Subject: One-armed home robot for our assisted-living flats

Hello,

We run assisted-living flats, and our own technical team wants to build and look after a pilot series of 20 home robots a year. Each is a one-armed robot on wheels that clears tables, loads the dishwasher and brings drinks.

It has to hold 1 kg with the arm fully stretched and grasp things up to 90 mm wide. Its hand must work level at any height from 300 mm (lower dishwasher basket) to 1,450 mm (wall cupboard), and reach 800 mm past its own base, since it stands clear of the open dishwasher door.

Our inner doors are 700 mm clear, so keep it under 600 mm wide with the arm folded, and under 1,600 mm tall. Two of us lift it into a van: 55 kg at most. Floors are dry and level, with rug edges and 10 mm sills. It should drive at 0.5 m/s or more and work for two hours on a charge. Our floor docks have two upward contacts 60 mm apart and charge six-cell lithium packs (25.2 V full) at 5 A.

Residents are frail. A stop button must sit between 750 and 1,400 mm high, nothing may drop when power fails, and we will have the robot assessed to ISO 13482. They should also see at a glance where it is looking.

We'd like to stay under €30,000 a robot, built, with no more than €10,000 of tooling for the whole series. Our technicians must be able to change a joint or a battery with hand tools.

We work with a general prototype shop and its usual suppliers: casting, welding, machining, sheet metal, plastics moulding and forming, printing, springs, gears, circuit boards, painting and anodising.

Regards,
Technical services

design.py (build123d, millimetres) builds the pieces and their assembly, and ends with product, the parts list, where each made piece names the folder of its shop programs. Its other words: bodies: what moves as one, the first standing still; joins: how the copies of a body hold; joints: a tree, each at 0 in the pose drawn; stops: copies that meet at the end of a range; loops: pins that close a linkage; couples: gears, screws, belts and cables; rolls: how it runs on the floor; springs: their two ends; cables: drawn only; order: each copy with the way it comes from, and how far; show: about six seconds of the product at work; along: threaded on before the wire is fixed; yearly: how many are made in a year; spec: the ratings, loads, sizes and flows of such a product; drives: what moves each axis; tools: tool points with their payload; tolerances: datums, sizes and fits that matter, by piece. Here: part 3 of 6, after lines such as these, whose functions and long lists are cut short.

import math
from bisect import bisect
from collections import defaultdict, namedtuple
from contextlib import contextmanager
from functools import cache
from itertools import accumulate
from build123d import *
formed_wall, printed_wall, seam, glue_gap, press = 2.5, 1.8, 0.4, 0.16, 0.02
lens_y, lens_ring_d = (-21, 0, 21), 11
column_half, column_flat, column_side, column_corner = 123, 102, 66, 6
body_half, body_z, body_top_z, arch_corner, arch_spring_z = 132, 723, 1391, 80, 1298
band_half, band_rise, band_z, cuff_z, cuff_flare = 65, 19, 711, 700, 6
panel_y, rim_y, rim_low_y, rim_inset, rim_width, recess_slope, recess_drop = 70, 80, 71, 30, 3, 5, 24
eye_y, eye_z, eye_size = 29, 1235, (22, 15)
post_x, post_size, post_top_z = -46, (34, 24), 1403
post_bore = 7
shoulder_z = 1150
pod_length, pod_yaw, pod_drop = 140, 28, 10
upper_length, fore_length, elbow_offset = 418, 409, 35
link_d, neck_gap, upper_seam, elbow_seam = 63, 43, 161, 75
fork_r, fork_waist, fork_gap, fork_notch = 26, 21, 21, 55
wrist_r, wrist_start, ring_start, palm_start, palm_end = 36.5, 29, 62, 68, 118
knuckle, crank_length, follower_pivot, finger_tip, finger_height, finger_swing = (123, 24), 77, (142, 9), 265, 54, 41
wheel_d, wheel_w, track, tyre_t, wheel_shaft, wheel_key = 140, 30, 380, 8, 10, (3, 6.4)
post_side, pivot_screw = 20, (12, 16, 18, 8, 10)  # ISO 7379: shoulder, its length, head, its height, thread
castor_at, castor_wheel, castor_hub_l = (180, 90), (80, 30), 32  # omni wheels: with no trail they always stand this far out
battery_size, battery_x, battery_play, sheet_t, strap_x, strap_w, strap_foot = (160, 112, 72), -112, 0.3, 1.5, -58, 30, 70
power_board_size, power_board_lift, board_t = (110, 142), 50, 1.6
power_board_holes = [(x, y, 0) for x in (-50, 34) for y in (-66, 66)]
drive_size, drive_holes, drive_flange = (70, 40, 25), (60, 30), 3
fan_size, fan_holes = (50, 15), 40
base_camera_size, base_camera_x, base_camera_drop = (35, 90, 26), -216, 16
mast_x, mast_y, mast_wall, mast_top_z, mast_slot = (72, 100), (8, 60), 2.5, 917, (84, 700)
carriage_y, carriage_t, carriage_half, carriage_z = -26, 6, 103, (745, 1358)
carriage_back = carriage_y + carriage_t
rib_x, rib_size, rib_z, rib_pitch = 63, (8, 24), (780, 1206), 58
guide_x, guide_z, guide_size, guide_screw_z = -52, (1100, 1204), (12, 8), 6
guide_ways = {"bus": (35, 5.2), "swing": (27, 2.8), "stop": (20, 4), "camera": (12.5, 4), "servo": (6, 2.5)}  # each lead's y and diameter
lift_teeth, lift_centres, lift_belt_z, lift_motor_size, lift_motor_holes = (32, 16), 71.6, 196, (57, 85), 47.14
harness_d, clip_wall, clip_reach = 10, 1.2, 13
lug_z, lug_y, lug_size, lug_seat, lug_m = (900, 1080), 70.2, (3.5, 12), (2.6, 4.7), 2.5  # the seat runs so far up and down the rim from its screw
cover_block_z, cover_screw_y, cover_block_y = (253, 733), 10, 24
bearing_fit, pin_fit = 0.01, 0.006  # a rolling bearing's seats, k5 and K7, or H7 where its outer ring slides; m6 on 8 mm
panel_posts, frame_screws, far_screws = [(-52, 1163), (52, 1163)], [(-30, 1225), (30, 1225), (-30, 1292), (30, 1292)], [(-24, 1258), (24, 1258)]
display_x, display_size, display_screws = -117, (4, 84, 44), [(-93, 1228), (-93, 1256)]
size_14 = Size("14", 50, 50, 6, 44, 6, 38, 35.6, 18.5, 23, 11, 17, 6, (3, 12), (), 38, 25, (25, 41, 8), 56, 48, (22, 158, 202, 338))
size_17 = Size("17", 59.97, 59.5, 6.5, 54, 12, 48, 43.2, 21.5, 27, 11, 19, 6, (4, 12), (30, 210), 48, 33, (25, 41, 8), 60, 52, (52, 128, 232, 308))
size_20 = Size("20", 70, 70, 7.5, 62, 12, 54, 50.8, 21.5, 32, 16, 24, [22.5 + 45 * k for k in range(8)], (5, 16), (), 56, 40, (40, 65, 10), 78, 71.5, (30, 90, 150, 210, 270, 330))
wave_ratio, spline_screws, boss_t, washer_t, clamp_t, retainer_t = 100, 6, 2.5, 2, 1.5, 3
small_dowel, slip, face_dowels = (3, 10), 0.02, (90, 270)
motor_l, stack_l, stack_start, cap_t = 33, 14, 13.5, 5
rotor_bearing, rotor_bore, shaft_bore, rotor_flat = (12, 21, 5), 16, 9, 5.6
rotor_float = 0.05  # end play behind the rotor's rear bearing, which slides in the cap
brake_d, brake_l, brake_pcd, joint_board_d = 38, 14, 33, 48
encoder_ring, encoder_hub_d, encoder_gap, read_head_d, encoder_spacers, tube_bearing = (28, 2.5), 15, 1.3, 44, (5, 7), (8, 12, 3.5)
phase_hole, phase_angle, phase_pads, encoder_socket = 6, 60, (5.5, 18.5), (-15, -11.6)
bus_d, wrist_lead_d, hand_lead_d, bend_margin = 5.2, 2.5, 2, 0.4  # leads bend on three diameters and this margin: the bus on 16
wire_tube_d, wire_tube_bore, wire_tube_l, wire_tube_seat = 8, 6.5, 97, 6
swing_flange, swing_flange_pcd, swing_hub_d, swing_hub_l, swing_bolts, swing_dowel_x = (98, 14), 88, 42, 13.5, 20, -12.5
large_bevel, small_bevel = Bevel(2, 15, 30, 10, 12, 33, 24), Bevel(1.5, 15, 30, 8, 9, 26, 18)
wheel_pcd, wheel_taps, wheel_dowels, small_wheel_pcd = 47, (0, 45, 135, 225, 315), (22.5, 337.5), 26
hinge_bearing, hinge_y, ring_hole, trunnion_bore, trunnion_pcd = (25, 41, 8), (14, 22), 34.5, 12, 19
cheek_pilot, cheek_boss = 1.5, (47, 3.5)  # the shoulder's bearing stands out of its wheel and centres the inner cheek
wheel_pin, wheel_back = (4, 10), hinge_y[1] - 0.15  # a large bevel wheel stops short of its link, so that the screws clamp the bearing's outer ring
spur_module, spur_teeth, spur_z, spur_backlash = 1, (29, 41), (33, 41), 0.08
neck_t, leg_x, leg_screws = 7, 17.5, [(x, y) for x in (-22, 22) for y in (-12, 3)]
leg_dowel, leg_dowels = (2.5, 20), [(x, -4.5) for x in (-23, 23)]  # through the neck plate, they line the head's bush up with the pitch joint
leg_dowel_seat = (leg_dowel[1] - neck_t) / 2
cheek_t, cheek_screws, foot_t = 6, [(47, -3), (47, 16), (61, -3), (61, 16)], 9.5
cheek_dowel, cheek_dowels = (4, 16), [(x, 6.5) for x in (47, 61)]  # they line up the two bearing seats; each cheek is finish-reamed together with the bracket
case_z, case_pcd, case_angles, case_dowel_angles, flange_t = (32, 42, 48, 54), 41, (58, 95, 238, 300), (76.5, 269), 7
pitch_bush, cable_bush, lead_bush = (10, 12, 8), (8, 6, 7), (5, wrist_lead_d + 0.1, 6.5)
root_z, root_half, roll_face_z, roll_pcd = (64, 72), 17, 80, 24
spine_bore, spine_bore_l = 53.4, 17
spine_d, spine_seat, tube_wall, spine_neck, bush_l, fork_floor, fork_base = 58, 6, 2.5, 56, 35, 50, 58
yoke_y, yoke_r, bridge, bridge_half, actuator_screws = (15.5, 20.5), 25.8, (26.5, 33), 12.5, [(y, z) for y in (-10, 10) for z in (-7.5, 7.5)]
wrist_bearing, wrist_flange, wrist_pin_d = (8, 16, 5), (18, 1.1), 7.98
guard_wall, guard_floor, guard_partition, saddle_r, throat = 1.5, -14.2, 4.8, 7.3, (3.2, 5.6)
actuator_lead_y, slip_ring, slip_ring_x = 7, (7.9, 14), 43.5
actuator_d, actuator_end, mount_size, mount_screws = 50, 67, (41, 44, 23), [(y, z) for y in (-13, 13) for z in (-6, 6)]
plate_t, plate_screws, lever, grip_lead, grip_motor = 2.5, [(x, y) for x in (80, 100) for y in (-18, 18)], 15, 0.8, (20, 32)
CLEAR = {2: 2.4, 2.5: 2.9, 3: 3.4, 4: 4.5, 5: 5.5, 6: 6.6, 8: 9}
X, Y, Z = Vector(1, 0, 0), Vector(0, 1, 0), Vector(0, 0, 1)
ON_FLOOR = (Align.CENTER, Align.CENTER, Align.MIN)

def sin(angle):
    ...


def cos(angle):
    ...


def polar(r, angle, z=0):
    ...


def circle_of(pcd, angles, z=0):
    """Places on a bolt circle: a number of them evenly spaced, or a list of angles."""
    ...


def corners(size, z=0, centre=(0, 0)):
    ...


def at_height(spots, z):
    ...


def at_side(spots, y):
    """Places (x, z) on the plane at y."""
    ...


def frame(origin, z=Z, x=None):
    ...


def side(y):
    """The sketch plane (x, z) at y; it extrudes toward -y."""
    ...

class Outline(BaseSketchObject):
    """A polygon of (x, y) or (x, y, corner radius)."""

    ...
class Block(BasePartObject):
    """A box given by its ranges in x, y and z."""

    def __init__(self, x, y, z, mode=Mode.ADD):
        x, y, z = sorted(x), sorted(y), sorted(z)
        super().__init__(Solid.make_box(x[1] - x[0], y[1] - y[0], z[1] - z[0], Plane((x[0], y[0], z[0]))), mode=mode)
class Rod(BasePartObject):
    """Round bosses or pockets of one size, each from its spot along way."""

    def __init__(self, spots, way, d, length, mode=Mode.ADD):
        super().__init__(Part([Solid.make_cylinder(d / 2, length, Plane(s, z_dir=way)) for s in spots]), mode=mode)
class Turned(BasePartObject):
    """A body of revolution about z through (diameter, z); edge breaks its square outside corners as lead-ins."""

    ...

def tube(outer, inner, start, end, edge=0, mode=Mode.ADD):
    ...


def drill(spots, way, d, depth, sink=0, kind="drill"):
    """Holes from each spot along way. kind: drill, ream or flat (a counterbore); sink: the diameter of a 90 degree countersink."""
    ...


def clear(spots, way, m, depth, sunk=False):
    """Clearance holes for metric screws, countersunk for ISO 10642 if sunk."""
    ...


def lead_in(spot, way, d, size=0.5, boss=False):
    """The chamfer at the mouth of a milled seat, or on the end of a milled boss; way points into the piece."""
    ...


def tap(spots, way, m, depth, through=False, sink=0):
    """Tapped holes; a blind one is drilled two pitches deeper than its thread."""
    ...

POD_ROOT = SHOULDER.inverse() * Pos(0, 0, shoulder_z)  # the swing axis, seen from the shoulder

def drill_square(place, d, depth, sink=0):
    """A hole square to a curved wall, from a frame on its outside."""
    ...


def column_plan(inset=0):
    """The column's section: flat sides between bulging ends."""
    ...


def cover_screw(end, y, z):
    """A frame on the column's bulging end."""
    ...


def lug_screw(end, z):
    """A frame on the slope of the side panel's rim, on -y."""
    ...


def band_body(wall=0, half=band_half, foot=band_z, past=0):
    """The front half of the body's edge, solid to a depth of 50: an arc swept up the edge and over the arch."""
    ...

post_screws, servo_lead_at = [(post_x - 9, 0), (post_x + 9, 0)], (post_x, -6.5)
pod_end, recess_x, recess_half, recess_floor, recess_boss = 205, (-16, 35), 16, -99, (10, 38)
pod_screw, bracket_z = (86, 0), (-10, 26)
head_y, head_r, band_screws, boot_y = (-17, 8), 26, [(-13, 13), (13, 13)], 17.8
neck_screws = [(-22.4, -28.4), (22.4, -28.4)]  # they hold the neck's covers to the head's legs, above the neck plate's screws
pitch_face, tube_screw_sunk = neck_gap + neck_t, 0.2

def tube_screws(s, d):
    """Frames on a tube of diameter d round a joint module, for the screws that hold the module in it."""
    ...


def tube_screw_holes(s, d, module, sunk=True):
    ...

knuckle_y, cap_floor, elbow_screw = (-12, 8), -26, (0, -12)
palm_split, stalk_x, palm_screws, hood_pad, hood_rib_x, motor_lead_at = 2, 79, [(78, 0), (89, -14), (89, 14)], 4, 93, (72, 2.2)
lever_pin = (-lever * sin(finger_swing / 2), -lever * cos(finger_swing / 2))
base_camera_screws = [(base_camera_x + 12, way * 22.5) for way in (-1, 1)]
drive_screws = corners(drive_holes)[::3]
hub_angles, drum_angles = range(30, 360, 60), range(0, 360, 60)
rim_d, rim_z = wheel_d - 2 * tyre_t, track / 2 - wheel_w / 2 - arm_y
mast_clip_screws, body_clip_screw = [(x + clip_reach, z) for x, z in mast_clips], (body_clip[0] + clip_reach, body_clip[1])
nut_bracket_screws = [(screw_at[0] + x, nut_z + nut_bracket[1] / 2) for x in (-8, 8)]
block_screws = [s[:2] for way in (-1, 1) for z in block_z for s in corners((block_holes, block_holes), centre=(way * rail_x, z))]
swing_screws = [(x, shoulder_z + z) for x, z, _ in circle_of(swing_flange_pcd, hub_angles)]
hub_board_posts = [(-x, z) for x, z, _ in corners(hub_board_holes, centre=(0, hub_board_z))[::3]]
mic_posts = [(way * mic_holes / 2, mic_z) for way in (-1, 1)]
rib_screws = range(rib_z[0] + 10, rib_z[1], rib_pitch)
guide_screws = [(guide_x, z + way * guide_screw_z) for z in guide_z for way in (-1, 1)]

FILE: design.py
def make_carriage_plate():
    """In the flat: y is the height and z points to the arm's side."""
    t, w, (foot, top) = carriage_t, carriage_half, carriage_z
    with BuildPart() as plate:
        with BuildSketch():
            half = [(w, foot, 4), (w, 905, 8), (70, 960, 30), (70, 1180, 20), (w - 2, 1215, 8), (w - 2, 1275, 10), (40, top, 15)]
            Outline(*half, *[(-x, y, r) for x, y, r in half[::-1]])
            with Locations((0, shoulder_z)):
                Circle(size_20.motor_d / 2 + 0.15, mode=Mode.SUBTRACT)
            with Locations((-8, 870)):
                RectangleRounded(70, 170, 20, mode=Mode.SUBTRACT)
            with Locations((0, 1068), (0, 1258)):
                SlotOverall(50, 30, mode=Mode.SUBTRACT)
        extrude(amount=t)
        clear(at_height(block_screws, t), -Z, 4, t)
        clear(at_height(nut_bracket_screws, t), -Z, 5, t)
        clear(at_height(frame_screws + panel_posts + guide_screws, t), -Z, 3, t)
        clear([(way * rib_x, z, 0) for way in (-1, 1) for z in rib_screws], Z, 4, t, sunk=True)
        tap(at_height([*swing_screws, body_clip_screw], t), -Z, 4, t, through=True)
        tap(at_height(display_screws + hub_board_posts + mic_posts, t), -Z, 3, t, through=True)
    return plate.part


def make_carriage_rib():
    """Two of these make a channel of the carriage plate, from the rail blocks up past the shoulder."""
    width, depth = rib_size
    with BuildPart() as rib:
        Block((-width / 2, width / 2), (-depth / 2, depth / 2), rib_z)
        tap([(0, depth / 2, z) for z in rib_screws], -Y, 4, 12)
    return rib.part


def make_cable_guide():
    """A comb on the carriage's back: the body's leads click into it, on the side away from the ball screw and clear of the mast."""
    width, t = guide_size
    with BuildPart() as guide:
        with BuildSketch(Plane.YZ):
            tip, foot, high = guide_ways["bus"][0] + 6, carriage_back + 10, guide_screw_z + 4
            Outline((carriage_back, -high), (foot, -high), (foot + 8, -t / 2), (tip, -t / 2, 2), (tip, t / 2, 2), (foot + 8, t / 2), (foot, high), (carriage_back, high))
        extrude(amount=width / 2, both=True)
        for y, d in guide_ways.values():
            drill([(0, y, -t / 2)], Z, d + 0.2, t)
            Block((-width, 0), (y - 0.4 * d, y + 0.4 * d), (-t, t), mode=Mode.SUBTRACT)
        drill([(0, carriage_back, z) for z in (-guide_screw_z, guide_screw_z)], Y, 2.3, 9)
    return guide.part


def make_cover_block():
    with BuildPart() as block:
        with BuildSketch():
            Outline((mast_x[1], 6), (mast_x[1] + 5, 5), (mast_x[1] + 5, -17), (column_half, -17), (column_half, 17), (mast_x[1] + 8, 17), (mast_x[1] + 8, 32), (mast_x[1], 32))
            add(column_plan(formed_wall), mode=Mode.INTERSECT)
        extrude(amount=7, both=True)
        clear([(mast_x[1], cover_block_y, 0)], X, 3, 8)
        for way in (-1, 1):
            drill_square(cover_screw(1, way * cover_screw_y, 0), 2.3, 12)
    return block.part


panel_post_d, panel_post_l = 8, panel_y - formed_wall + carriage_y


def make_panel_post():
    with BuildPart() as post:
        Cylinder(panel_post_d / 2, panel_post_l, align=ON_FLOOR)
        tap([(0, 0, 0)], Z, 3, 8)
        tap([(0, 0, panel_post_l)], -Z, 3, 8)
    return post.part


def make_panel_lug():
    """Bonded inside a band; the far side panel is screwed to it, and comes off for the swing joint and the boards."""
    (t, height), seat = lug_size, lug_screw(1, 0) * Pos(0, 0, -formed_wall)
    r, normal = (band_half**2 + band_rise**2) / (2 * band_rise), seat.z_axis.direction
    bore, along, (up, down) = r - formed_wall - 0.05, Vector(normal.Y, -normal.X), lug_seat
    with BuildPart() as lug:
        with BuildSketch():
            with Locations((body_half - r, 0)):
                Circle(bore)
                Circle(bore - t, mode=Mode.SUBTRACT)
            Outline((body_half - r, 0), (2 * body_half - r, -band_half * 0.95), *[tuple(seat.position + v * normal - (down - 0.1) * along)[:2] for v in (10, -10)], mode=Mode.INTERSECT)
            Outline(*[tuple(seat.position + u * along - v * normal)[:2] for u, v in ((up, 0), (up, t), (-down, t), (-down, 0))])
        extrude(amount=height / 2, both=True)
        tap([seat.position], -normal, lug_m, t, through=True)
    return lug.part


def make_head_frame():
    """Stands on the carriage plate; it carries the far panel and the head camera's post."""
    with BuildPart() as head:
        with BuildSketch(side(carriage_back + 4)):
            Outline((-38, 1215, 6), (38, 1215, 6), (38, 1305, 10), (-28, 1345), (-62, 1345), (-62, 1322), (-38, 1300))
            with Locations((0, 1258)):
                SlotOverall(30, 26, mode=Mode.SUBTRACT)
        extrude(amount=4)
        Rod(at_side(frame_screws, carriage_back), Y, 9, 12)
        Rod(at_side(far_screws, carriage_back), Y, 12, panel_y - formed_wall - carriage_back)
        Block((-62, -30), (carriage_back, 7), (1324, 1346))
        with BuildPart():
            Block((-62, -30), (-9, 7), (1345, body_top_z))
            add(band_body(formed_wall + 0.03), mode=Mode.INTERSECT)
        drill(at_side(frame_screws, carriage_back), Y, 2.3, 12)
        drill(at_side(far_screws, panel_y - formed_wall), -Y, 2.3, 12)
        drill(at_height(post_screws, body_top_z), -Z, 2.3, 24)
        drill([(post_x, 0, body_top_z)], -Z, post_bore, 70)
        drill([(*servo_lead_at, body_top_z)], -Z, 3, 70)
    return head.part


def make_display_bracket():
    low, high = eye_z - 15, eye_z - 15 + display_size[2]
    with BuildPart() as bracket:
        Block((display_x, display_x + 4), (-display_size[1] / 2, display_size[1] / 2), (low, high))
        Block((display_x, display_screws[0][0] + 7), (carriage_y - 4, carriage_y), (low, high))
        clear(at_side(display_screws, carriage_y), -Y, 3, 4)
    return bracket.part


# ================================================================ the joint module, z = 0 at its output face
def cup_start(s):
    return s.bearing[2] + clamp_t


def spline_end(s):
    return cup_start(s) + s.cup_l


def spline_start(s):
    return spline_end(s) - s.spline_w


def tube_mouth(s):
    return cup_start(s) + 2 - wire_tube_seat + wire_tube_l


def make_front_housing(s):
    _, outer, width = s.bearing
    end, rim, spigot_d = spline_start(s), spline_end(s), spine_bore - 0.04
    outside = {"14": [(s.housing_d, spine_seat), (spigot_d, spine_seat), (spigot_d, end)], "17": [(s.housing_d, end)],
               "20": [(s.housing_d, rim - swing_flange[1]), (swing_flange[0], rim - swing_flange[1]), (swing_flange[0], rim), (s.spline_d + 0.3, rim), (s.spline_d + 0.3, end)]}[s.name]
    lip = [(outer - 5, width), (outer - 5, width + 1.3), (s.pilot, width + 1.3)] if s.pilot > outer - 5 else [(s.pilot, width)]
    with BuildPart() as housing:
        Turned((outer - bearing_fit, 0), (s.housing_d, 0), *outside, (s.pilot, end), *lip[::-1], (outer - bearing_fit, width), edge=0.3)
        tap(circle_of(s.face_pcd, s.face_angles), Z, 3, 8.5)
        tap(circle_of(s.pcd, spline_screws, end), -Z, 3, 7)
        for place in tube_screws(s, outside[-1][0]):
            tap([place.position], -place.z_axis.direction, 3, (outside[-1][0] - s.pilot) / 2 + 0.1, through=True)
        if s is size_14:
            drill(circle_of(s.face_pcd, face_dowels), Z, small_dowel[0], small_dowel[1] / 2 + 0.5, kind="ream")
        if s is size_17:
            drill([(x, -y, 0) for x, y in leg_dowels], Z, leg_dowel[0] + slip, leg_dowel_seat + 0.5, kind="ream")
        if s is size_20:
            clear(circle_of(swing_flange_pcd, hub_angles, rim), -Z, 4, swing_flange[1])
    return housing.part


def make_retainer(s):
    """Clamps the outer ring of the output bearing where no other piece does."""
    with BuildPart() as retainer:
        tube(s.face_pcd + 8, s.bearing[1] - 6.5, 0, retainer_t)
        clear(circle_of(s.face_pcd, s.face_angles), Z, 3, retainer_t, sunk=True)
    return retainer.part


def output_body(s, *front):
    """The part that all output shafts share, behind the front (diameter, z) of each."""
    journal, width, end = s.bearing[0] + bearing_fit, s.bearing[2], cup_start(s)
    Turned((wire_tube_bore, front[0][1]), *front, (front[-1][0], 0), (journal, 0), (journal, width), (s.boss_bore - 0.03, width), (s.boss_bore - 0.03, end + 2),
           (wire_tube_d + 0.05, end + 2), (wire_tube_d + 0.05, end + 2 - wire_tube_seat), (wire_tube_bore, end + 2 - wire_tube_seat), edge=0.3)
    m, length = s.boss_screw
    tap(circle_of(s.boss_pcd, s.boss_screws, width), -Z, m, length - washer_t - boss_t - clamp_t + 1)
    if s.boss_dowels:
        drill(circle_of(s.boss_pcd, s.boss_dowels, width), -Z, small_dowel[0], small_dowel[1] - boss_t - clamp_t + 0.5, kind="ream")


def hexagon_end(b, start, end):
    """Flats for a bevel pinion's hexagon bore."""
    with BuildSketch(Plane.XY.offset(start)) as waste:
        Circle(b.hub_d)
        RegularPolygon(b.hexagon / 2 - 0.02, 6, major_radius=False, rotation=30, mode=Mode.SUBTRACT)
    extrude(waste.sketch, amount=end - start, mode=Mode.SUBTRACT)


def bevel_output(s, b, apex, nose=()):
    seat, tip, across = b.back - apex, b.module * b.wheel * 0.37 - apex, round(b.hexagon * 1.13, 1)
    with BuildPart() as shaft:
        output_body(s, *([nose, (nose[0], tip)] if nose else []), (across, tip), (across, seat), (b.hexagon + 5, seat), (b.hexagon + 5, -2), (s.bearing[0] + 5, -2))
        hexagon_end(b, tip, seat)
    return shaft.part


def make_pitch_output():
    """Its nose runs in a bush in the shoulder head, so that the pinion is borne on both sides."""
    return bevel_output(size_17, large_bevel, pitch_face, (pitch_bush[0] - 0.03, nose_top - pitch_bush[2] + 0.5 - pitch_face))


def make_wrist_output():
    return bevel_output(size_14, small_bevel, fork_base)


def involute(angle):
    return math.tan(angle) - angle


def half_gap(teeth, r, radius, backlash):
    """Half the angle of a tooth gap at radius, on a 20 degree involute gear of pitch radius r."""
    pressure = math.radians(20)
    return math.pi / teeth / 2 + backlash / r / 2 - involute(pressure) + involute(math.acos(min(1, r * math.cos(pressure) / radius)))


def spur_gaps(teeth, start, end):
    r = spur_module * teeth / 2
    flank = [(radius, math.degrees(half_gap(teeth, r, radius, spur_backlash))) for radius in (r - 1.25 * spur_module, r, r + 1.1 * spur_module)]
    left, right = [[polar(radius, way * angle) for radius, angle in flank] for way in (1, -1)]
    with BuildSketch(mode=Mode.PRIVATE) as gap:
        with BuildLine():
            ThreePointArc(*left)
            ThreePointArc(*right)
            Line(left[0], right[0])
            Line(left[2], right[2])
        make_face()
    extrude(Sketch([Pos(0, 0, start) * Rot(0, 0, 360 * k / teeth) * gap.face() for k in range(teeth)]), amount=end - start, dir=Z, mode=Mode.SUBTRACT)


elbow_pinion_z = (spur_z[0] - case_z[3], spur_z[1] - case_z[3])


def make_elbow_output():
    (start, end), tips = elbow_pinion_z, spur_module * (spur_teeth[0] + 2)
    with BuildPart() as shaft:
        output_body(size_14, (tips, start), (tips, end), (20, end), (20, -1.5), (size_14.bearing[0] + 3, -1.5))
        spur_gaps(spur_teeth[0], start, end)
    return shaft.part


roll_screws, roll_pilot = circle_of(roll_pcd, (45, 135, 225, 315)), 16


def make_roll_output():
    face = root_z[1] - roll_face_z
    with BuildPart() as shaft:
        output_body(size_14, (roll_pilot - 0.03, face - 2), (roll_pilot - 0.03, face), (31, face))
        tap(at_height(roll_screws, face), Z, 3, 6)
    return shaft.part


swing_hub_screws, swing_pilot = corners((swing_bolts, swing_bolts)), 12


def make_swing_output():
    with BuildPart() as shaft:
        output_body(size_20, (swing_pilot - 0.03, -swing_hub_l - 3), (swing_pilot - 0.03, -swing_hub_l), (swing_hub_d, -swing_hub_l), (swing_hub_d, -2), (swing_hub_d + 4, -2))
        tap(at_height(swing_hub_screws, -swing_hub_l), Z, 5, 12)
        drill([(swing_dowel_x, 0, -swing_hub_l)], Z, 4, 9, kind="ream")
    return shaft.part


def make_cup_washer(s):
    with BuildPart() as washer:
        tube(s.boss_d, s.boss_bore, 0, washer_t)
        clear(circle_of(s.boss_pcd, s.boss_screws), Z, s.boss_screw[0], washer_t)
    return washer.part


def make_ring_clamp(s):
    """Under the flexspline's screws, it shuts in the output bearing's inner ring."""
    with BuildPart() as clamp:
        tube(s.bearing[0] + 5, s.boss_bore + 0.2, 0, clamp_t)
        clear(circle_of(s.boss_pcd, s.boss_screws), Z, s.boss_screw[0], clamp_t)
        if s.boss_dowels:
            drill(circle_of(s.boss_pcd, s.boss_dowels), Z, small_dowel[0] + 0.1, clamp_t)
    return clamp.part

# The motor's pieces have z = 0 at the circular spline's rear face.
rotor_bearing_z, spigot = (4, motor_l - 2), 2
motor_cap_floor = rotor_bearing[2] - spigot + rotor_float
brake_z = motor_l + cap_t
brake_end, rotor_flat_z = brake_z + brake_l, (2, brake_z + 8)
rotor_end, read_head_z = brake_end + 3.3, brake_end + encoder_spacers[0]
motor_ring_z, output_ring_z = read_head_z - encoder_gap - encoder_ring[1], read_head_z + board_t + encoder_gap  # one on each side of the read head
tube_bearing_z, joint_board_z = rotor_end + 0.5, read_head_z + board_t + encoder_spacers[1]


def phase_way(s, z):
    """Where the phase leads come through the cap: over the windings, clear of the rotor."""
    return polar(s.stator_d / 2 - 3.8, phase_angle, z)


def make_motor_housing(s):
    (_, seat, width), start = rotor_bearing, rotor_bearing_z[0]
    with BuildPart() as housing:
        Turned((s.pilot, 0), (s.motor_d, 0), (s.motor_d, motor_l), (s.stator_d + 0.04, motor_l), (s.stator_d + 0.04, stack_start), (s.stator_d - 2, stack_start), (s.stator_d - 2, start + width),
               (seat - bearing_fit, start + width), (seat - bearing_fit, start), (seat - 3, start), (seat - 3, 2.5), (s.pilot, 2.5), edge=0.3)
        clear(circle_of(s.pcd, spline_screws), Z, 3, motor_l)
    return housing.part


def make_motor_cap(s):
    seat = rotor_bearing[1]
    with BuildPart() as cap:
        Turned((seat + bearing_fit, -spigot), (s.stator_d, -spigot), (s.stator_d, 0), (s.motor_d, 0), (s.motor_d, cap_t), (seat - 3, cap_t), (seat - 3, motor_cap_floor), (seat + bearing_fit, motor_cap_floor), edge=0.3)
        clear(circle_of(s.pcd, spline_screws, cap_t), -Z, 3, cap_t)
        tap(circle_of(brake_pcd, 3, cap_t), -Z, 2.5, cap_t + spigot, through=True)
        drill([phase_way(s, cap_t)], -Z, phase_hole, cap_t + spigot)
    return cap.part


def make_rotor_shaft():
    journal, width = rotor_bearing[0] + bearing_fit, rotor_bearing[2]
    front, rear, end = rotor_bearing_z[0] + width, rotor_bearing_z[1], rotor_end
    with BuildPart() as shaft:
        Turned((shaft_bore, -6), (journal, -6), (journal, front), (14.5, front), (14.5, stack_start - 2), (rotor_bore + 2, stack_start - 2), (rotor_bore + 2, stack_start), (rotor_bore - 0.04, stack_start),
               (rotor_bore - 0.04, rear - 1), (14.5, rear - 1), (14.5, rear), (journal, rear), (journal, end), (shaft_bore, end), edge=0.3)
        for span in ((-6, rotor_flat_z[0]), (rotor_flat_z[1], end)):  # flats for the wave generator and the brake disc
            Block((rotor_flat, journal), (-journal, journal), span, mode=Mode.SUBTRACT)
    return shaft.part


def make_encoder_hub():
    """On the rotor's end: it carries the motor's encoder ring, and the sealed bearing that steadies the wire tube and keeps the gear's grease in."""
    start, end, bore, seat = brake_end + 0.5, tube_bearing_z + tube_bearing[2], rotor_bearing[0] + 0.04, tube_bearing[1] - bearing_fit
    with BuildPart() as hub:
        Turned((bore, start), (encoder_hub_d + 5, start), (encoder_hub_d + 5, motor_ring_z), (encoder_hub_d, motor_ring_z), (encoder_hub_d, end), (seat, end), (seat, tube_bearing_z),
               (seat - 1.2, tube_bearing_z), (seat - 1.2, rotor_end), (bore, rotor_end), edge=0.3)
    return hub.part


def make_wire_tube():
    with BuildPart() as wire_tube:
        tube(wire_tube_d, wire_tube_d - 1.6, 0, wire_tube_l)
    return wire_tube.part


def make_joint_board():
    with BuildPart() as board:
        tube(joint_board_d, wire_tube_d + 2, 0, board_t)
        Rod(circle_of(brake_pcd, 3), Z, 2.7, board_t, mode=Mode.SUBTRACT)
    return board.part


def make_power_board():
    with BuildPart() as board:
        Box(*power_board_size, board_t, align=ON_FLOOR)
        Rod(power_board_holes, Z, 3.2, board_t, mode=Mode.SUBTRACT)
    return board.part


# ================================================================ the arm's frame
trunnion_screws, small_bearing = circle_of(trunnion_pcd, (90, 210, 330)), (17, 26, 5)
swing_face_y = carriage_y - spline_end(size_20)
foot_y = swing_face_y - swing_hub_l


def from_root(x, y):
    """A point of the body's plan, in the shoulder's."""
    return tuple((POD_ROOT * Pos(x, y)).position)[:2]


def make_pod_bracket():
    """Leans out of the body at the pod's angle; its foot is bolted to the swing joint's hub."""
    half, nose, toward = hinge_y[1], cheek_screws[0][0] - 7, POD_ROOT.y_axis.direction
    heel, notch = ((foot_y + panel_y) * cos(pod_yaw) - half) / sin(pod_yaw), recess_x[0] - 3
    with BuildPart() as bracket:
        with BuildSketch(Plane.XY.offset(bracket_z[0])):
            Outline((nose, -half, 3), (nose, half, 3), from_root(heel, foot_y), from_root(16, foot_y), (*from_root(16, foot_y - foot_t), 2), (*from_root(notch, foot_y - foot_t), 4.1),
                    (*from_root(notch, -panel_y + notch * sin(pod_yaw) / cos(pod_yaw) - half / cos(pod_yaw)), 1))
            with Locations((62, 0)):
                SlotOverall(32, 16, mode=Mode.SUBTRACT)
            with Locations((102, -2)):
                Circle(9, mode=Mode.SUBTRACT)
        extrude(amount=bracket_z[1] - bracket_z[0])
        for way in (-1, 1):
            tap(at_side(cheek_screws, way * half), -way * Y, 5, 11)
            drill(at_side(cheek_dowels, way * half), -way * Y, cheek_dowel[0], cheek_dowel[1] - cheek_t + 0.5, kind="ream")
        clear([(POD_ROOT * Pos(x, foot_y, z)).position for x, z, _ in swing_hub_screws], -toward, 5, foot_t)
        drill([(POD_ROOT * Pos(0, foot_y, 0)).position], -toward, swing_pilot, foot_t, kind="ream")
        drill([(POD_ROOT * Pos(swing_dowel_x, foot_y, 0)).position], -toward, 4.05, foot_t, kind="ream")
        tap([(*pod_screw, bracket_z[1])], -Z, 3, 9)
    return bracket.part


def cheek_outline():
    """In the flat, (x, y) are the shoulder's (x, z)."""
    end, r = cheek_screws[-1][0] + 6, 20.3
    with BuildSketch() as outline:
        Outline((-r, -r, 20), (19, -r, 4), (40, bracket_z[0], 8), (end, bracket_z[0], 3), (end, 23, 3), (40, 23, 8), (24, r, 8), (-r, r, 20))
    return outline.sketch


cheek_wheel_angles, root_wheel_angles = (0, 45, 315), (45, 135, 225, 315)


def make_inner_cheek():
    with BuildPart() as cheek:
        with BuildSketch():
            add(cheek_outline())
        extrude(amount=cheek_t)
        Rod([(0, 0, cheek_t)], -Z, *cheek_boss)
        Rod([(0, 0, 0)], Z, ring_hole, cheek_t, mode=Mode.SUBTRACT)
        Rod([(0, 0, cheek_t)], -Z, hinge_bearing[1] + slip, cheek_pilot, mode=Mode.SUBTRACT)
        lead_in((0, 0, cheek_t), -Z, hinge_bearing[1] + slip, 0.3)
        clear(at_height(cheek_screws, 0), Z, 5, cheek_t, sunk=True)
        clear(circle_of(wheel_pcd, cheek_wheel_angles), Z, 3, cheek_t, sunk=True)
        drill(circle_of(wheel_pcd, wheel_dowels), Z, wheel_pin[0] + slip, cheek_t, kind="ream")
        drill(at_height(cheek_dowels, cheek_t), -Z, cheek_dowel[0], cheek_t, kind="ream")
    return cheek.part


def make_outer_cheek():
    with BuildPart() as cheek:
        with BuildSketch():
            add(cheek_outline())
            Circle(small_bearing[1] / 2 - 1.5, mode=Mode.SUBTRACT)
        extrude(amount=cheek_t)
        Rod([(0, 0, 0)], Z, small_bearing[1] - bearing_fit, small_bearing[2], mode=Mode.SUBTRACT)
        lead_in((0, 0, 0), Z, small_bearing[1] - bearing_fit)
        clear(at_height(cheek_screws, cheek_t), -Z, 5, cheek_t, sunk=True)
        drill(at_height(cheek_dowels, 0), Z, cheek_dowel[0], cheek_t, kind="ream")
    return cheek.part


def trunnion(start, out=0):
    """The stub on +y that carries a hinge's crossed roller bearing."""
    seat, end = hinge_y[0] + out, hinge_y[1] + out
    Rod([(0, start, 0)], Y, hinge_bearing[0] + 5, seat - start)
    Rod([(0, start, 0)], Y, hinge_bearing[0] + bearing_fit, end - start)
    lead_in((0, end, 0), -Y, hinge_bearing[0] + bearing_fit, 0.4, boss=True)
    tap(at_side(trunnion_screws, end), -Y, 3, 7)


def make_shoulder_head():
    with BuildPart() as head:
        with BuildSketch(side(head_y[1])):
            Outline((-head_r, -neck_gap), (-leg_x, -neck_gap), (-leg_x, -nose_top, 5), (leg_x, -nose_top, 5), (leg_x, -neck_gap), (head_r, -neck_gap), (head_r, head_r, head_r), (-head_r, head_r, head_r))
        extrude(amount=head_y[1] - head_y[0])
        trunnion(head_y[1], cheek_pilot)
        Rod([(0, head_y[0], 0)], -Y, small_bearing[0] + 2.5, hinge_y[1] + head_y[0])
        Rod([(0, head_y[0], 0)], -Y, small_bearing[0] + bearing_fit, hinge_y[1] + head_y[0] + small_bearing[2])
        lead_in((0, -hinge_y[1] - small_bearing[2], 0), Y, small_bearing[0] + bearing_fit, boss=True)
        drill([(0, hinge_y[1] + cheek_pilot, -1.3)], -Y, trunnion_bore, 30 + cheek_pilot)  # set low, for the bus to turn down in
        drill([(0, 0, -nose_top)], Z, pitch_bush[1] - press, nose_top, kind="ream")
        tap(at_height(leg_screws, -neck_gap), Z, 4, 10)
        tap(at_side(neck_screws, head_y[0]), Y, 2.5, 4)
        tap(at_side(neck_screws, head_y[1]), -Y, 2.5, 5)
        drill(at_height(leg_dowels, -neck_gap), Z, leg_dowel[0], leg_dowel_seat + 0.5, kind="ream")
        tap(at_side(band_screws, head_y[0]), Y, 3, 6)
    return head.part


def make_bearing_keeper():
    with BuildPart() as keeper:
        tube(hinge_bearing[0] + 6, trunnion_bore, 0, retainer_t)
        clear(at_height(trunnion_screws, retainer_t), -Z, 3, retainer_t, sunk=True)
    return keeper.part


def make_neck_plate():
    with BuildPart() as plate:
        tube(size_17.housing_d, ring_hole, 0, neck_t, edge=0.3)
        clear(at_height(leg_screws, 0), Z, 4, neck_t, sunk=True)
        clear(at_height(leg_dowels, 0), Z, leg_dowel[0], neck_t)
        clear(circle_of(size_17.face_pcd, size_17.face_angles, neck_t), -Z, 3, neck_t, sunk=True)
    return plate.part


def make_sleeve_bush():
    with BuildPart() as bush:
        tube(size_17.housing_d, spine_neck + 0.1, 0, bush_l, edge=0.3)
    return bush.part


upper_spine_l = upper_length - case_z[3] - spine_seat - upper_seam + bush_l
fore_spine_l = fore_length - roll_face_z - fork_base - 2 * spine_seat


raw_bore = spine_d - 2 * tube_wall
module_seat = [(raw_bore, spine_bore_l), (spine_bore, spine_bore_l), (spine_bore, 0), (spine_d, 0)]  # a drawn tube's end, bored for a joint module


def make_upper_spine():
    with BuildPart() as spine:
        Turned(*module_seat, (spine_d, upper_spine_l - bush_l), (spine_neck, upper_spine_l - bush_l), (spine_neck, upper_spine_l), (raw_bore, upper_spine_l))
        tube_screw_holes(size_14, spine_d, Pos(0, 0, -spine_seat))
    return spine.part


def make_forearm_spine():
    with BuildPart() as spine:
        Turned(*module_seat, *[(d, fore_spine_l - z) for d, z in module_seat[::-1]])
        for module in (Pos(0, 0, -spine_seat), frame((0, 0, fore_spine_l + spine_seat), -Z, X)):
            tube_screw_holes(size_14, spine_d, module)
    return spine.part


elbow_face_screws = [(elbow_offset + x, y) for x, y, _ in circle_of(size_14.face_pcd, size_14.face_angles)]
case_screws = [(elbow_offset + x, y) for x, y, _ in circle_of(case_pcd, case_angles)]
elbow_dowels = [(elbow_offset + x, y) for x, y, _ in circle_of(size_14.face_pcd, face_dowels)]
case_dowels = [(elbow_offset + x, y) for x, y, _ in circle_of(case_pcd, case_dowel_angles)]
counter_bearing, counter_lip, nose_bush, nose_top = (10, 22, 6), (24, 14.5, 1.2), (6, 10, 8), 19


def make_gear_case():
    """Hangs under the elbow's joint module and holds the countershaft's upper bearing."""
    (foot, ceiling, shelf, top), d, seat = case_z, size_14.housing_d - 1, counter_bearing[1] - bearing_fit
    with BuildPart() as case:
        Rod([(elbow_offset, 0, ceiling)], Z, d, top - ceiling)
        with BuildSketch(Plane.XY.offset(ceiling)) as plan:
            with Locations((elbow_offset, 0)):
                Circle(d / 2)
            with Locations((elbow_offset / 2, 0)):
                SlotCenterToCenter(elbow_offset, counter_bearing[1] + 5)
            fillet([v for v in plan.vertices() if 5 < v.X < elbow_offset], 4)
        extrude(amount=shelf - ceiling)
        with BuildSketch(Plane.XY.offset(shelf)) as lip:
            with Locations((elbow_offset, 0)):
                Circle(d / 2)
            with Locations((elbow_offset / 2, 0)):
                SlotCenterToCenter(elbow_offset, counter_lip[0])
            fillet([v for v in lip.vertices() if 5 < v.X < elbow_offset], 4)
        extrude(amount=counter_lip[2])
        with BuildSketch(Plane.XY.offset(foot)):
            with Locations((elbow_offset, 0)):
                Circle(25)
            Circle(spur_module * spur_teeth[1] / 2 + 2.5, mode=Mode.SUBTRACT)
            with Locations((elbow_offset + 29, 0)):
                RectangleRounded(21, 26, 4, mode=Mode.SUBTRACT)
        extrude(amount=ceiling - foot)
        Rod([(elbow_offset, 0, foot)], Z, ring_hole - 1, top - foot, mode=Mode.SUBTRACT)
        Rod([(0, 0, ceiling)], Z, seat, counter_bearing[2], mode=Mode.SUBTRACT)
        lead_in((0, 0, ceiling), Z, seat, 0.4)
        drill([(0, 0, shelf)], Z, *counter_lip[1:])
        clear(at_height(elbow_face_screws, ceiling), Z, 3, top - ceiling)
        drill(at_height(elbow_face_screws, ceiling), Z, 6, 3.5, kind="flat")
        tap(at_height(case_screws, foot), Z, 4, 11)
        drill(at_height(case_dowels, foot), Z, small_dowel[0], small_dowel[1] / 2 + 0.5, kind="ream")
        drill(at_height(elbow_dowels, top), -Z, small_dowel[0] + slip, small_dowel[1] / 2 + 0.5, kind="ream")
    return case.part


def make_countershaft():
    b, (start, end), (journal, _, width) = large_bevel, spur_z, counter_bearing
    tips, across, nose = spur_module * (spur_teeth[1] + 2), round(b.hexagon * 1.13, 1), nose_bush[0] - 0.03
    with BuildPart() as shaft:
        Turned((0, nose_top - 7), (nose, nose_top - 7), (nose, 22), (across, 22), (across, start), (tips, start), (tips, end), (journal + 2.5, end), (journal + 2.5, case_z[1]),
               (journal + pin_fit, case_z[1]), (journal + pin_fit, case_z[1] + width), (0, case_z[1] + width), edge=0.3)
        hexagon_end(b, 22, start)
        spur_gaps(spur_teeth[1], start, end)
    return shaft.part


def make_elbow_knuckle():
    under, web = case_z[0] - flange_t, knuckle_y[0] + 7
    with BuildPart() as knuckle_part:
        with BuildSketch(side(knuckle_y[1])):
            Outline((-17, -17, 17), (17, -17, 17), (17, nose_top, 6), (-17, nose_top, 12))
        extrude(amount=knuckle_y[1] - knuckle_y[0])
        with BuildSketch(side(web)):
            Outline((0, 0), polar(17, -58)[:2], (34, 1, 10), (42, under - 7, 6), (51, under - 1), (51, under), (20, under), (20, nose_top, 4.2), (0, nose_top))
        extrude(amount=web - knuckle_y[0])
        with BuildSketch(Plane.XY.offset(under)):
            Outline((20, -21.5, 3), (elbow_offset, -24.3, 8), (51, -21, 4), (51, 19.5, 4), (36, 24.5, 4), (28, 24, 3), (20, 10, 3))
        extrude(amount=flange_t)
        trunnion(knuckle_y[1])
        drill([(0, hinge_y[1], 0)], -Y, trunnion_bore, hinge_y[1] - knuckle_y[0])
        drill([(elbow_offset, 0, case_z[0])], -Z, cable_bush[0], flange_t)
        drill([(0, 0, nose_top)], -Z, nose_bush[1] - press, 19, kind="ream")
        clear(at_height(case_screws, case_z[0]), -Z, 4, flange_t)
        drill(at_height(case_dowels, case_z[0]), -Z, small_dowel[0] + slip, flange_t, kind="ream")
        tap(at_side([elbow_screw], knuckle_y[0]), Y, 3, 8)
    return knuckle_part.part


root_slot, root_slot_w = [(-29, 33), (-32, 37.5)], 8


def make_forearm_root():
    """Bolted to the elbow's bevel wheel; its platform carries the forearm's roll joint."""
    (low, high), outer, x = root_z, hinge_y[1] + cheek_t, -elbow_offset
    with BuildPart() as root:
        with BuildSketch(side(outer)) as plate:
            Circle(27.5)
            Outline(polar(27.5, 200)[:2], (x - 8, 44, 20), (x - 8, high), (x + 8, high), (x + 8, 62, 10), (-7, 23), (0, 0))
            fillet(plate.vertices().sort_by_distance((-8, 26))[0], 6)
            Circle(ring_hole / 2, mode=Mode.SUBTRACT)
            SlotArc(Edge.make_line(*root_slot), root_slot_w, mode=Mode.SUBTRACT)  # the bus goes through aslant
        extrude(amount=cheek_t)
        Block((x - root_half, x + root_half), (-root_half, hinge_y[1]), (low, high))
        clear(at_side(circle_of(wheel_pcd, root_wheel_angles), outer), -Y, 3, cheek_t, sunk=True)
        drill(at_side(circle_of(wheel_pcd, wheel_dowels), outer), -Y, wheel_pin[0] + slip, cheek_t, kind="ream")
        drill([(x, 0, high)], -Z, roll_pilot, high - low, kind="ream")
        clear([(x + u, v, high) for u, v, _ in roll_screws], -Z, 3, high - low)
    return root.part


fork_half_x, fork_top = 17.5, 15


def make_wrist_fork():
    with BuildPart() as fork:
        tube(size_14.housing_d, ring_hole, -fork_base, fork_top)
        Block((-30, 30), (-fork_gap, fork_gap), (-fork_floor, 30), mode=Mode.SUBTRACT)
        for way in (-1, 1):
            Block((way * fork_half_x, way * 30), (-30, 30), (-fork_floor, 30), mode=Mode.SUBTRACT)
        drill([(0, size_14.housing_d / 2, 0)], -Y, wrist_pin_d - 1.5 * press, size_14.housing_d, kind="ream")
        clear(circle_of(size_14.face_pcd, size_14.face_angles, -fork_floor), -Z, 3, fork_base - fork_floor, sunk=True)
    return fork.part


def make_wrist_guard():
    """The dark drum between the cheeks, on a box that stands on the fork's floor: it shuts in both bevel gears and their grease.
    The hand's leads come up through its throat into a room of their own, where two saddles keep them from kinking, and go out by two slots."""
    t, half, bore, shelf = guard_wall, yoke_y[0] - 0.4, yoke_r - 1.6, guard_floor + guard_wall
    box = lambda x, top: Outline((-x, -fork_floor), (x, -fork_floor), (x, top), (-x, top))
    with BuildPart() as guard:
        with BuildSketch(side(half)):
            Circle(yoke_r)
            box(fork_half_x, 0)
        extrude(amount=2 * half)
        with BuildSketch(side(fork_gap - 0.1)):  # under the yoke it is as wide as the fork
            box(fork_half_x, -21.5)
            box(fork_half_x + 3, t - fork_floor)
            Circle(yoke_r + 0.4, mode=Mode.SUBTRACT)
        extrude(amount=2 * fork_gap - 0.2)
        Block((t - fork_half_x, fork_half_x - t), (-fork_gap, fork_gap), (-fork_floor, guard_floor), mode=Mode.SUBTRACT)
        Rod([(0, guard_partition + t, 0)], Y, 2 * bore, half, mode=Mode.SUBTRACT)
        with BuildSketch(side(guard_partition)):
            Circle(bore)
            Outline((-30, -30), (30, -30), (30, shelf), (-30, shelf), mode=Mode.SUBTRACT)
            with Locations(*[(way * (saddle_r + throat[0] / 2), guard_floor) for way in (-1, 1)]):
                Circle(saddle_r, mode=Mode.SUBTRACT)
        extrude(amount=2 * half, mode=Mode.SUBTRACT)
        Block((-throat[0] / 2, throat[0] / 2), (-throat[1] / 2, throat[1] / 2), (guard_floor, 0), mode=Mode.SUBTRACT)
        Rod(circle_of(size_14.face_pcd, size_14.face_angles, -fork_floor), Z, 7.4, 2 * t, mode=Mode.SUBTRACT)  # notches in its foot leave the wrist module's screws free
        for y in (0, -actuator_lead_y):
            with BuildSketch(side(y + wrist_lead_d / 2 + 0.5)):
                Circle(yoke_r + 1)
                Circle(bore - 1, mode=Mode.SUBTRACT)
                Outline((-30, -30), (30, -30), (30, shelf + 1), (-30, shelf + 1), mode=Mode.SUBTRACT)
            extrude(amount=wrist_lead_d + 1, mode=Mode.SUBTRACT)
    return guard.part


small_wheel_screws = circle_of(small_wheel_pcd, (45, 135, 225, 315))


def make_wrist_yoke():
    with BuildPart() as yoke:
        with BuildSketch(side(yoke_y[1])) as plan:
            Circle(yoke_r)
            Outline((0, -bridge_half), (bridge[1], -bridge_half), (bridge[1], bridge_half), (0, bridge_half))
            fillet([v for v in plan.vertices() if 10 < v.X < yoke_r and abs(v.Y) > 1], 6)
        extrude(amount=2 * yoke_y[1])
        Block((-30, bridge[0]), (-yoke_y[0], yoke_y[0]), (-30, 30), mode=Mode.SUBTRACT)
        drill([(0, yoke_y[1], 0)], -Y, wrist_bearing[1] - bearing_fit, 2 * yoke_y[1], kind="ream")
        for way in (-1, 1):  # each bearing stops on its flange
            drill([(0, way * yoke_y[1], 0)], -way * Y, wrist_flange[0] + 0.5, wrist_flange[1], kind="flat")
            lead_in((0, way * (yoke_y[1] - wrist_flange[1]), 0), -way * Y, wrist_bearing[1] - bearing_fit, 0.3)
        clear(at_side(small_wheel_screws, -yoke_y[1]), Y, 3, yoke_y[1] - yoke_y[0], sunk=True)
        clear([(bridge[0], y, z) for y, z in actuator_screws], X, 3, bridge[1] - bridge[0], sunk=True)
        drill([(bridge[1], y, 0) for y in (0, actuator_lead_y)], -X, lead_bush[0], bridge[1] - bridge[0])
    return yoke.part


# ---------------------------------------------------------------- gripper
mount_end, grip_motor_screws = actuator_end + mount_size[0], [(0, -7.5), (0, 7.5)]
grip_motor_holes = at_height(grip_motor_screws, 0)
crosshead_x, crosshead_half = knuckle[0] + lever_pin[0], 4.5


def make_gripper_mount():
    length, width, height = mount_size
    with BuildPart() as mount:
        Block((actuator_end, mount_end), (-width / 2, width / 2), (-height / 2, height / 2))
        drill([(actuator_end, 0, 0)], X, grip_motor[0] + 0.1, length - 2, kind="flat")
        Block((actuator_end, actuator_end + 7), (-4.5, 4.5), (0, height / 2), mode=Mode.SUBTRACT)  # cable way
        drill([(mount_end, 0, 0)], -X, 7, 2)
        clear([(mount_end, y, z) for y, z in grip_motor_screws], -X, 2.5, 2)
        for x, way in ((actuator_end, X), (mount_end, -X)):
            clear([(x, y, z) for y, z in mount_screws], way, 3, length / 2)
        for way in (-1, 1):
            tap(at_height(plate_screws, way * height / 2), -way * Z, 3, 7)
        drill(at_height(palm_screws[1:], height / 2), -Z, CLEAR[3], 1.5)
        drill(at_height(palm_screws[:1], -height / 2), Z, CLEAR[3], 1.5)
    return mount.part


def make_gripper_plate():
    half = [(actuator_end + 8, mount_size[1] / 2), (palm_end + 0.5, mount_size[1] / 2), (palm_end + 0.5, knuckle[1] + 4.5, 4), (knuckle[0] + 4.5, knuckle[1] + 4.5, 4),
            (knuckle[0] + 4.5, follower_pivot[1] + 5, 3), (follower_pivot[0] + 5, follower_pivot[1] + 5, 5)]
    with BuildPart() as plate:
        with BuildSketch():
            Outline(*half, *[(p[0], -p[1], *p[2:]) for p in half[::-1]])
        extrude(amount=plate_t)
        clear(at_height(plate_screws, plate_t), -Z, 3, plate_t, sunk=True)
        tap(at_height(palm_screws, plate_t), -Z, 3, plate_t, through=True)
        drill([(x, way * y, plate_t) for x, y in (knuckle, follower_pivot) for way in (-1, 1)], -Z, 4 - press / 2, plate_t, kind="ream")  # only this fit, closed further by the anodising, holds the fingers' pivot pins
    return plate.part


def make_crosshead():
    """The lead screw's nut; the cranks' pins run in its two slots."""
    middle = knuckle[1] - lever / 2 + lever_pin[1] / 2
    with BuildPart() as crosshead:
        with BuildSketch():
            RectangleRounded(2 * crosshead_half, 28, 2)
            with Locations((0, middle), (0, -middle)):
                SlotCenterToCenter(2, 3.05, rotation=90, mode=Mode.SUBTRACT)
        extrude(amount=4, both=True)
        tap([(-crosshead_half, 0, 0)], X, 5, 2 * crosshead_half, through=True)
    return crosshead.part


# ================================================================ bought pieces, by their outsides
SOCKET = {2.5: 2, 3: 2.5, 4: 3, 5: 4, 6: 5, 8: 6}
CAP_HEAD = {2.5: 4.5, 3: 5.5, 4: 7, 5: 8.5, 6: 10, 8: 13}


def hexagon(across, start, end, mode=Mode.ADD, rotation=0):
    with BuildSketch(Plane.XY.offset(start)) as flats:
        RegularPolygon(across / 2, 6, major_radius=False, rotation=rotation)
    extrude(flats.sketch, amount=end - start, mode=mode)


def make_cap_screw(m, length):
    with BuildPart() as screw:
        Turned((0, -length), (m, -length), (m, 0), (CAP_HEAD[m], 0), (CAP_HEAD[m], m), (0, m))
        hexagon(SOCKET[m], m / 2, m, Mode.SUBTRACT)
    return screw.part


def make_sunk_screw(m, length):
    with BuildPart() as screw:
        Turned((0, -length), (m, -length), (m, -0.62 * m), (2.24 * m, 0), (0, 0))
        hexagon(round(0.63 * m * 2) / 2, -0.4 * m, 0, Mode.SUBTRACT)
    return screw.part


def make_button_screw(m, length):
    with BuildPart() as screw:
        Turned((0, -length), (m, -length), (m, 0), (1.9 * m, 0), (1.9 * m, 0.15 * m), (1.5 * m, 0.4 * m), (0.8 * m, 0.55 * m), (0, 0.55 * m))
        hexagon(round(0.63 * m * 2) / 2, 0.2 * m, m, Mode.SUBTRACT)
    return screw.part


def make_tapping_screw(d, length):
    with BuildPart() as screw:
        Turned((0, -length), (0.6, -length), (d, 0.8 * d - length), (d, 0), (5.5, 0), (5.5, 1.4), (3.6, 2.4), (0, 2.4))
        Block((-1.5, 1.5), (-0.3, 0.3), (1, 3), mode=Mode.SUBTRACT)
        Block((-0.3, 0.3), (-1.5, 1.5), (1, 3), mode=Mode.SUBTRACT)
    return screw.part


def make_sunk_tapping_screw(d, length):
    with BuildPart() as screw:
        Turned((0, -length), (0.6, -length), (d, 0.8 * d - length), (d, -d / 2), (2 * d, 0), (0, 0))
        Block((-1.5, 1.5), (-0.3, 0.3), (-1, 0), mode=Mode.SUBTRACT)
    return screw.part


def make_dowel(d, length):
    with BuildPart() as dowel:
        Turned((0, 0), (d, 0), (d, length), (0, length), edge=d / 10)
    return dowel.part


def make_diamond_pin(d, length, head):
    """Four flats leave its head two lands: it locates along y and has play along x."""
    shank, neck_d, neck_l = length - head, d - 0.4, 0.5
    with BuildPart() as pin:
        Turned((0, 0), (d, 0), (d, shank), (neck_d, shank), (neck_d, shank + neck_l), (d, shank + neck_l), (d, length), (0, length), edge=d / 10)
        with BuildSketch(Plane.XY.offset(length)):
            Circle(d)
            Outline((0.4 * d, 0), (0, 0.8 * d), (-0.4 * d, 0), (0, -0.8 * d), mode=Mode.SUBTRACT)
        extrude(amount=-head, mode=Mode.SUBTRACT)
    return pin.part


def make_shoulder_screw():
    d, length, head, height, m = pivot_screw
    with BuildPart() as screw:
        Turned((0, -16), (m, -16), (m, 0), (d - 0.02, 0), (d - 0.02, length), (head, length), (head, length + height), (0, length + height))
        hexagon(6, length + 3, length + height, Mode.SUBTRACT)
    return screw.part


def make_wrist_pin():
    with BuildPart() as pin:
        Turned((0, 0), (wrist_pin_d, 0), (wrist_pin_d, 16), (4, 16), (4, 8), (0, 8), edge=0.4)
    return pin.part


def make_sleeve(outer, inner, length):
    """Spacers, bushes, light strips and other plain rings."""
    with BuildPart() as sleeve:
        tube(outer, inner, 0, length)
    return sleeve.part


def make_standoff(length):
    with BuildPart() as standoff:
        hexagon(5.5, 0, length)
        Rod([(0, 0, 0)], -Z, 3, 5.5)
        Rod([(0, 0, length)], -Z, 3, 6, mode=Mode.SUBTRACT)
    return standoff.part


def make_nut(m, across, height):
    with BuildPart() as nut:
        hexagon(across, 0, height)
        Rod([(0, 0, 0)], Z, m, height, mode=Mode.SUBTRACT)
    return nut.part


def make_cable_clip():
    r = harness_d / 2 + clip_wall
    with BuildPart() as clip:
        with BuildSketch(side(5)):
            Outline((0, 0), (clip_reach + 5, 0), (clip_reach + 5, 2 * clip_wall), (0, 2 * clip_wall))
            with Locations((0, r)):
                Circle(r)
                Circle(harness_d / 2, mode=Mode.SUBTRACT)
        extrude(amount=10)
        Rod([(clip_reach, 0, 0)], Z, 4.4, 2 * clip_wall, mode=Mode.SUBTRACT)
    return clip.part


def make_ball_bearing(bore, outer, width, inner, flange=None):
    race = bore + 0.32 * (outer - bore)
    with BuildPart() as ring:
        tube(*((race, bore) if inner else (outer, race + 0.5)), 0, width, edge=0.3)
        if flange:
            tube(flange[0], outer - 1, width - flange[1], width)
    return ring.part


def make_moment_bearing(bore, outer, width, inner):
    d, middle, h = (bore + outer) / 2 + (-1 if inner else 0.6), width / 2, width / 4
    with BuildPart() as ring:
        ridge = [(d, middle - h), ((bore + outer) / 2 + 2 * h - 0.1 * inner, middle), (d, middle + h)]
        Turned((bore if inner else outer, 0), (d, 0), *ridge, (d, width), (bore if inner else outer, width), edge=0.3)
    return ring.part


# ---------------------------------------------------------------- motors and belts
def motor_room(shaft):
    Turned((0, 5), (shaft + 0.2, 5), (shaft + 0.2, -3.9), (shaft + 4.2, -3.9), (shaft + 4.2, -10.1), (0, -10.1), mode=Mode.SUBTRACT)


def make_round_motor(d, length, pilot, shaft, screws, m):
    with BuildPart() as motor:
        Turned((0, -length), (d - 4, -length), (d, 2 - length), (d, -length * 0.42), (d - 1, -length * 0.42), (d - 1, -length * 0.4), (d, -length * 0.4), (d, 0), (pilot, 0), (pilot, 1.5), (0, 1.5))
        motor_room(shaft)
        Rod(screws, -Z, m, 3 * m, mode=Mode.SUBTRACT)
    return motor.part


def make_motor_shaft(d, length, keyed=False, flat=True):
    with BuildPart() as shaft:
        Turned((0, -10), (d + 4, -10), (d + 4, -4), (d, -4), (d, length), (0, length))
        if keyed:
            Block((0, wheel_key[1] - 0.2), (0.02 - wheel_key[0] / 2, wheel_key[0] / 2 - 0.02), (6, length - 2))
            Rod([(0, 0, length)], -Z, 4, 12, mode=Mode.SUBTRACT)
        elif flat:
            Block((d / 2 - 0.5, d), (-d, d), (6, length), mode=Mode.SUBTRACT)
        else:
            hexagon(2.5, length - 2.5, length, Mode.SUBTRACT)  # a key winds the fingers open without power
    return shaft.part


def make_lift_motor():
    size, length = lift_motor_size
    holes = corners((lift_motor_holes, lift_motor_holes))
    with BuildPart() as motor:
        with BuildSketch():
            RectangleRounded(size, size, 4)
        extrude(amount=-length)
        with Locations(*at_height(holes, -5)):
            Box(12, 12, length, align=(Align.CENTER, Align.CENTER, Align.MAX), mode=Mode.SUBTRACT)
        Rod([(0, 0, 0)], Z, 38.1, 1.6)
        motor_room(8)
        Rod(holes, -Z, 5.1, 5, mode=Mode.SUBTRACT)
    return motor.part


def pulley_d(pitch, teeth):
    """Over the teeth of an HTD pulley."""
    return pitch * teeth / math.pi - {3: 0.76, 5: 1.14}[pitch]


def make_pulley(pitch, teeth, width, bore, flanged=False, screws=()):
    d = pulley_d(pitch, teeth)
    with BuildPart() as pulley:
        with BuildSketch():
            Circle(d / 2)
            with PolarLocations(d / 2, teeth):
                Rectangle(0.8 * pitch, 0.55 * pitch, mode=Mode.SUBTRACT)
        extrude(amount=width)
        if flanged:
            Rod([(0, 0, -1), (0, 0, width)], Z, d + 4, 1)
        with BuildSketch(Plane.XY.offset(-1)):
            Circle(bore / 2)
            if not screws:
                with Locations((bore - 0.5, 0)):
                    Rectangle(bore, bore, mode=Mode.SUBTRACT)
        extrude(amount=width + 2, mode=Mode.SUBTRACT)
        if screws:
            Rod(screws, Z, CLEAR[5], width, mode=Mode.SUBTRACT)
    return pulley.part


def make_belt(pitch, teeth, centres, width):
    large, small = (pulley_d(pitch, n) / 2 for n in teeth)
    angle = math.degrees(math.acos((large - small) / centres))
    with BuildPart() as belt:
        for grow, mode in ((0.35 * pitch, Mode.ADD), (0, Mode.SUBTRACT)):
            with BuildSketch():
                with BuildLine():
                    first = ThreePointArc(polar(large + grow, angle), (-large - grow, 0), polar(large + grow, -angle))
                    second = ThreePointArc(*[Vector(centres, 0) + polar(small + grow, a) for a in (-angle, 0, angle)])
                    Line(first @ 1, second @ 0)
                    Line(second @ 1, first @ 0)
                make_face()
            extrude(amount=width, dir=Z, mode=mode)
    return belt.part


# ---------------------------------------------------------------- wheels and the base's electrics
def make_tyre():
    with BuildPart() as tyre:
        with BuildSketch(Plane.XZ):
            Outline((rim_d / 2 + 0.02, 0), (wheel_d / 2, 0, 4), (wheel_d / 2, wheel_w, 4), (rim_d / 2 + 0.02, wheel_w))
        revolve()
    return tyre.part


def make_castor_hub():
    """The sleeve that the axle screw clamps, with the bearings' inner rings."""
    half = castor_hub_l / 2
    with BuildPart() as hub:
        Turned((8.1, -half), (14, -half), (14, -12), (20, -12), (20, 12), (14, 12), (14, half), (8.1, half))
    return hub.part


def make_castor_wheel():
    r, half = castor_wheel[0] / 2, castor_wheel[1] / 2
    with BuildPart() as wheel:
        with BuildSketch(Plane.XZ):
            row = [(10.05, 12.05), (7.05, 12.05), (7.05, half), (r, half, 6), (r, 1, 6), (r - 14, 1)]
            Outline(*row, *[(p[0], -p[1], *p[2:]) for p in row[::-1]])
        revolve()
    return wheel.part


def make_stud_unit(head_d, head_h, length):
    """A sensor or a contact with an M8 barrel."""
    with BuildPart() as unit:
        Turned((0, -length), (8, -length), (8, 0), (head_d, 0), (head_d, head_h), (0, head_h), edge=0.5)
    return unit.part


def make_case(size, radius=4, screws=()):
    """A unit in a plain case, with M3 holes in its floor."""
    with BuildPart() as case:
        with BuildSketch():
            RectangleRounded(size[0], size[1], radius)
        extrude(amount=size[2])
        if screws:
            Rod(screws, Z, 3, 6, mode=Mode.SUBTRACT)
    return case.part


def make_battery():
    with BuildPart() as pack:
        Box(*battery_size, align=ON_FLOOR)
        fillet(pack.edges(), 3)
    return pack.part


def make_motor_drive():
    length, width, height = drive_size
    with BuildPart() as drive:
        Box(length, width, drive_flange, align=ON_FLOOR)
        Box(length - 20, width, height, align=ON_FLOOR)
        Block((-20, 20), (-width / 2, 8 - width / 2), (height - 9, height), mode=Mode.SUBTRACT)  # sockets
        Rod(drive_screws, Z, CLEAR[3], drive_flange, mode=Mode.SUBTRACT)
    return drive.part


def make_fan():
    size, height = fan_size
    with BuildPart() as fan:
        with BuildSketch():
            RectangleRounded(size, size, 4)
            Circle(size / 2 - 1.5, mode=Mode.SUBTRACT)
            Circle(11)
            with PolarLocations(17, 7):
                Rectangle(15, 1.5)
            with Locations(*corners((fan_holes, fan_holes))):
                Circle(CLEAR[4] / 2, mode=Mode.SUBTRACT)
        extrude(amount=height)
    return fan.part

base_camera_holes = [(x - base_camera_x, y, base_camera_size[2]) for x, y in base_camera_screws]


def make_base_camera():
    length, width, height = base_camera_size
    with BuildPart() as camera:
        with BuildSketch(Plane.YZ), Locations((0, height / 2)):
            RectangleRounded(width, height, 10)
        extrude(amount=length / 2, both=True)
        Rod([(-length / 2, y, height / 2) for y in lens_y], X, 9, 1, mode=Mode.SUBTRACT)
        Rod(base_camera_holes, -Z, 3, 6, mode=Mode.SUBTRACT)
    return camera.part
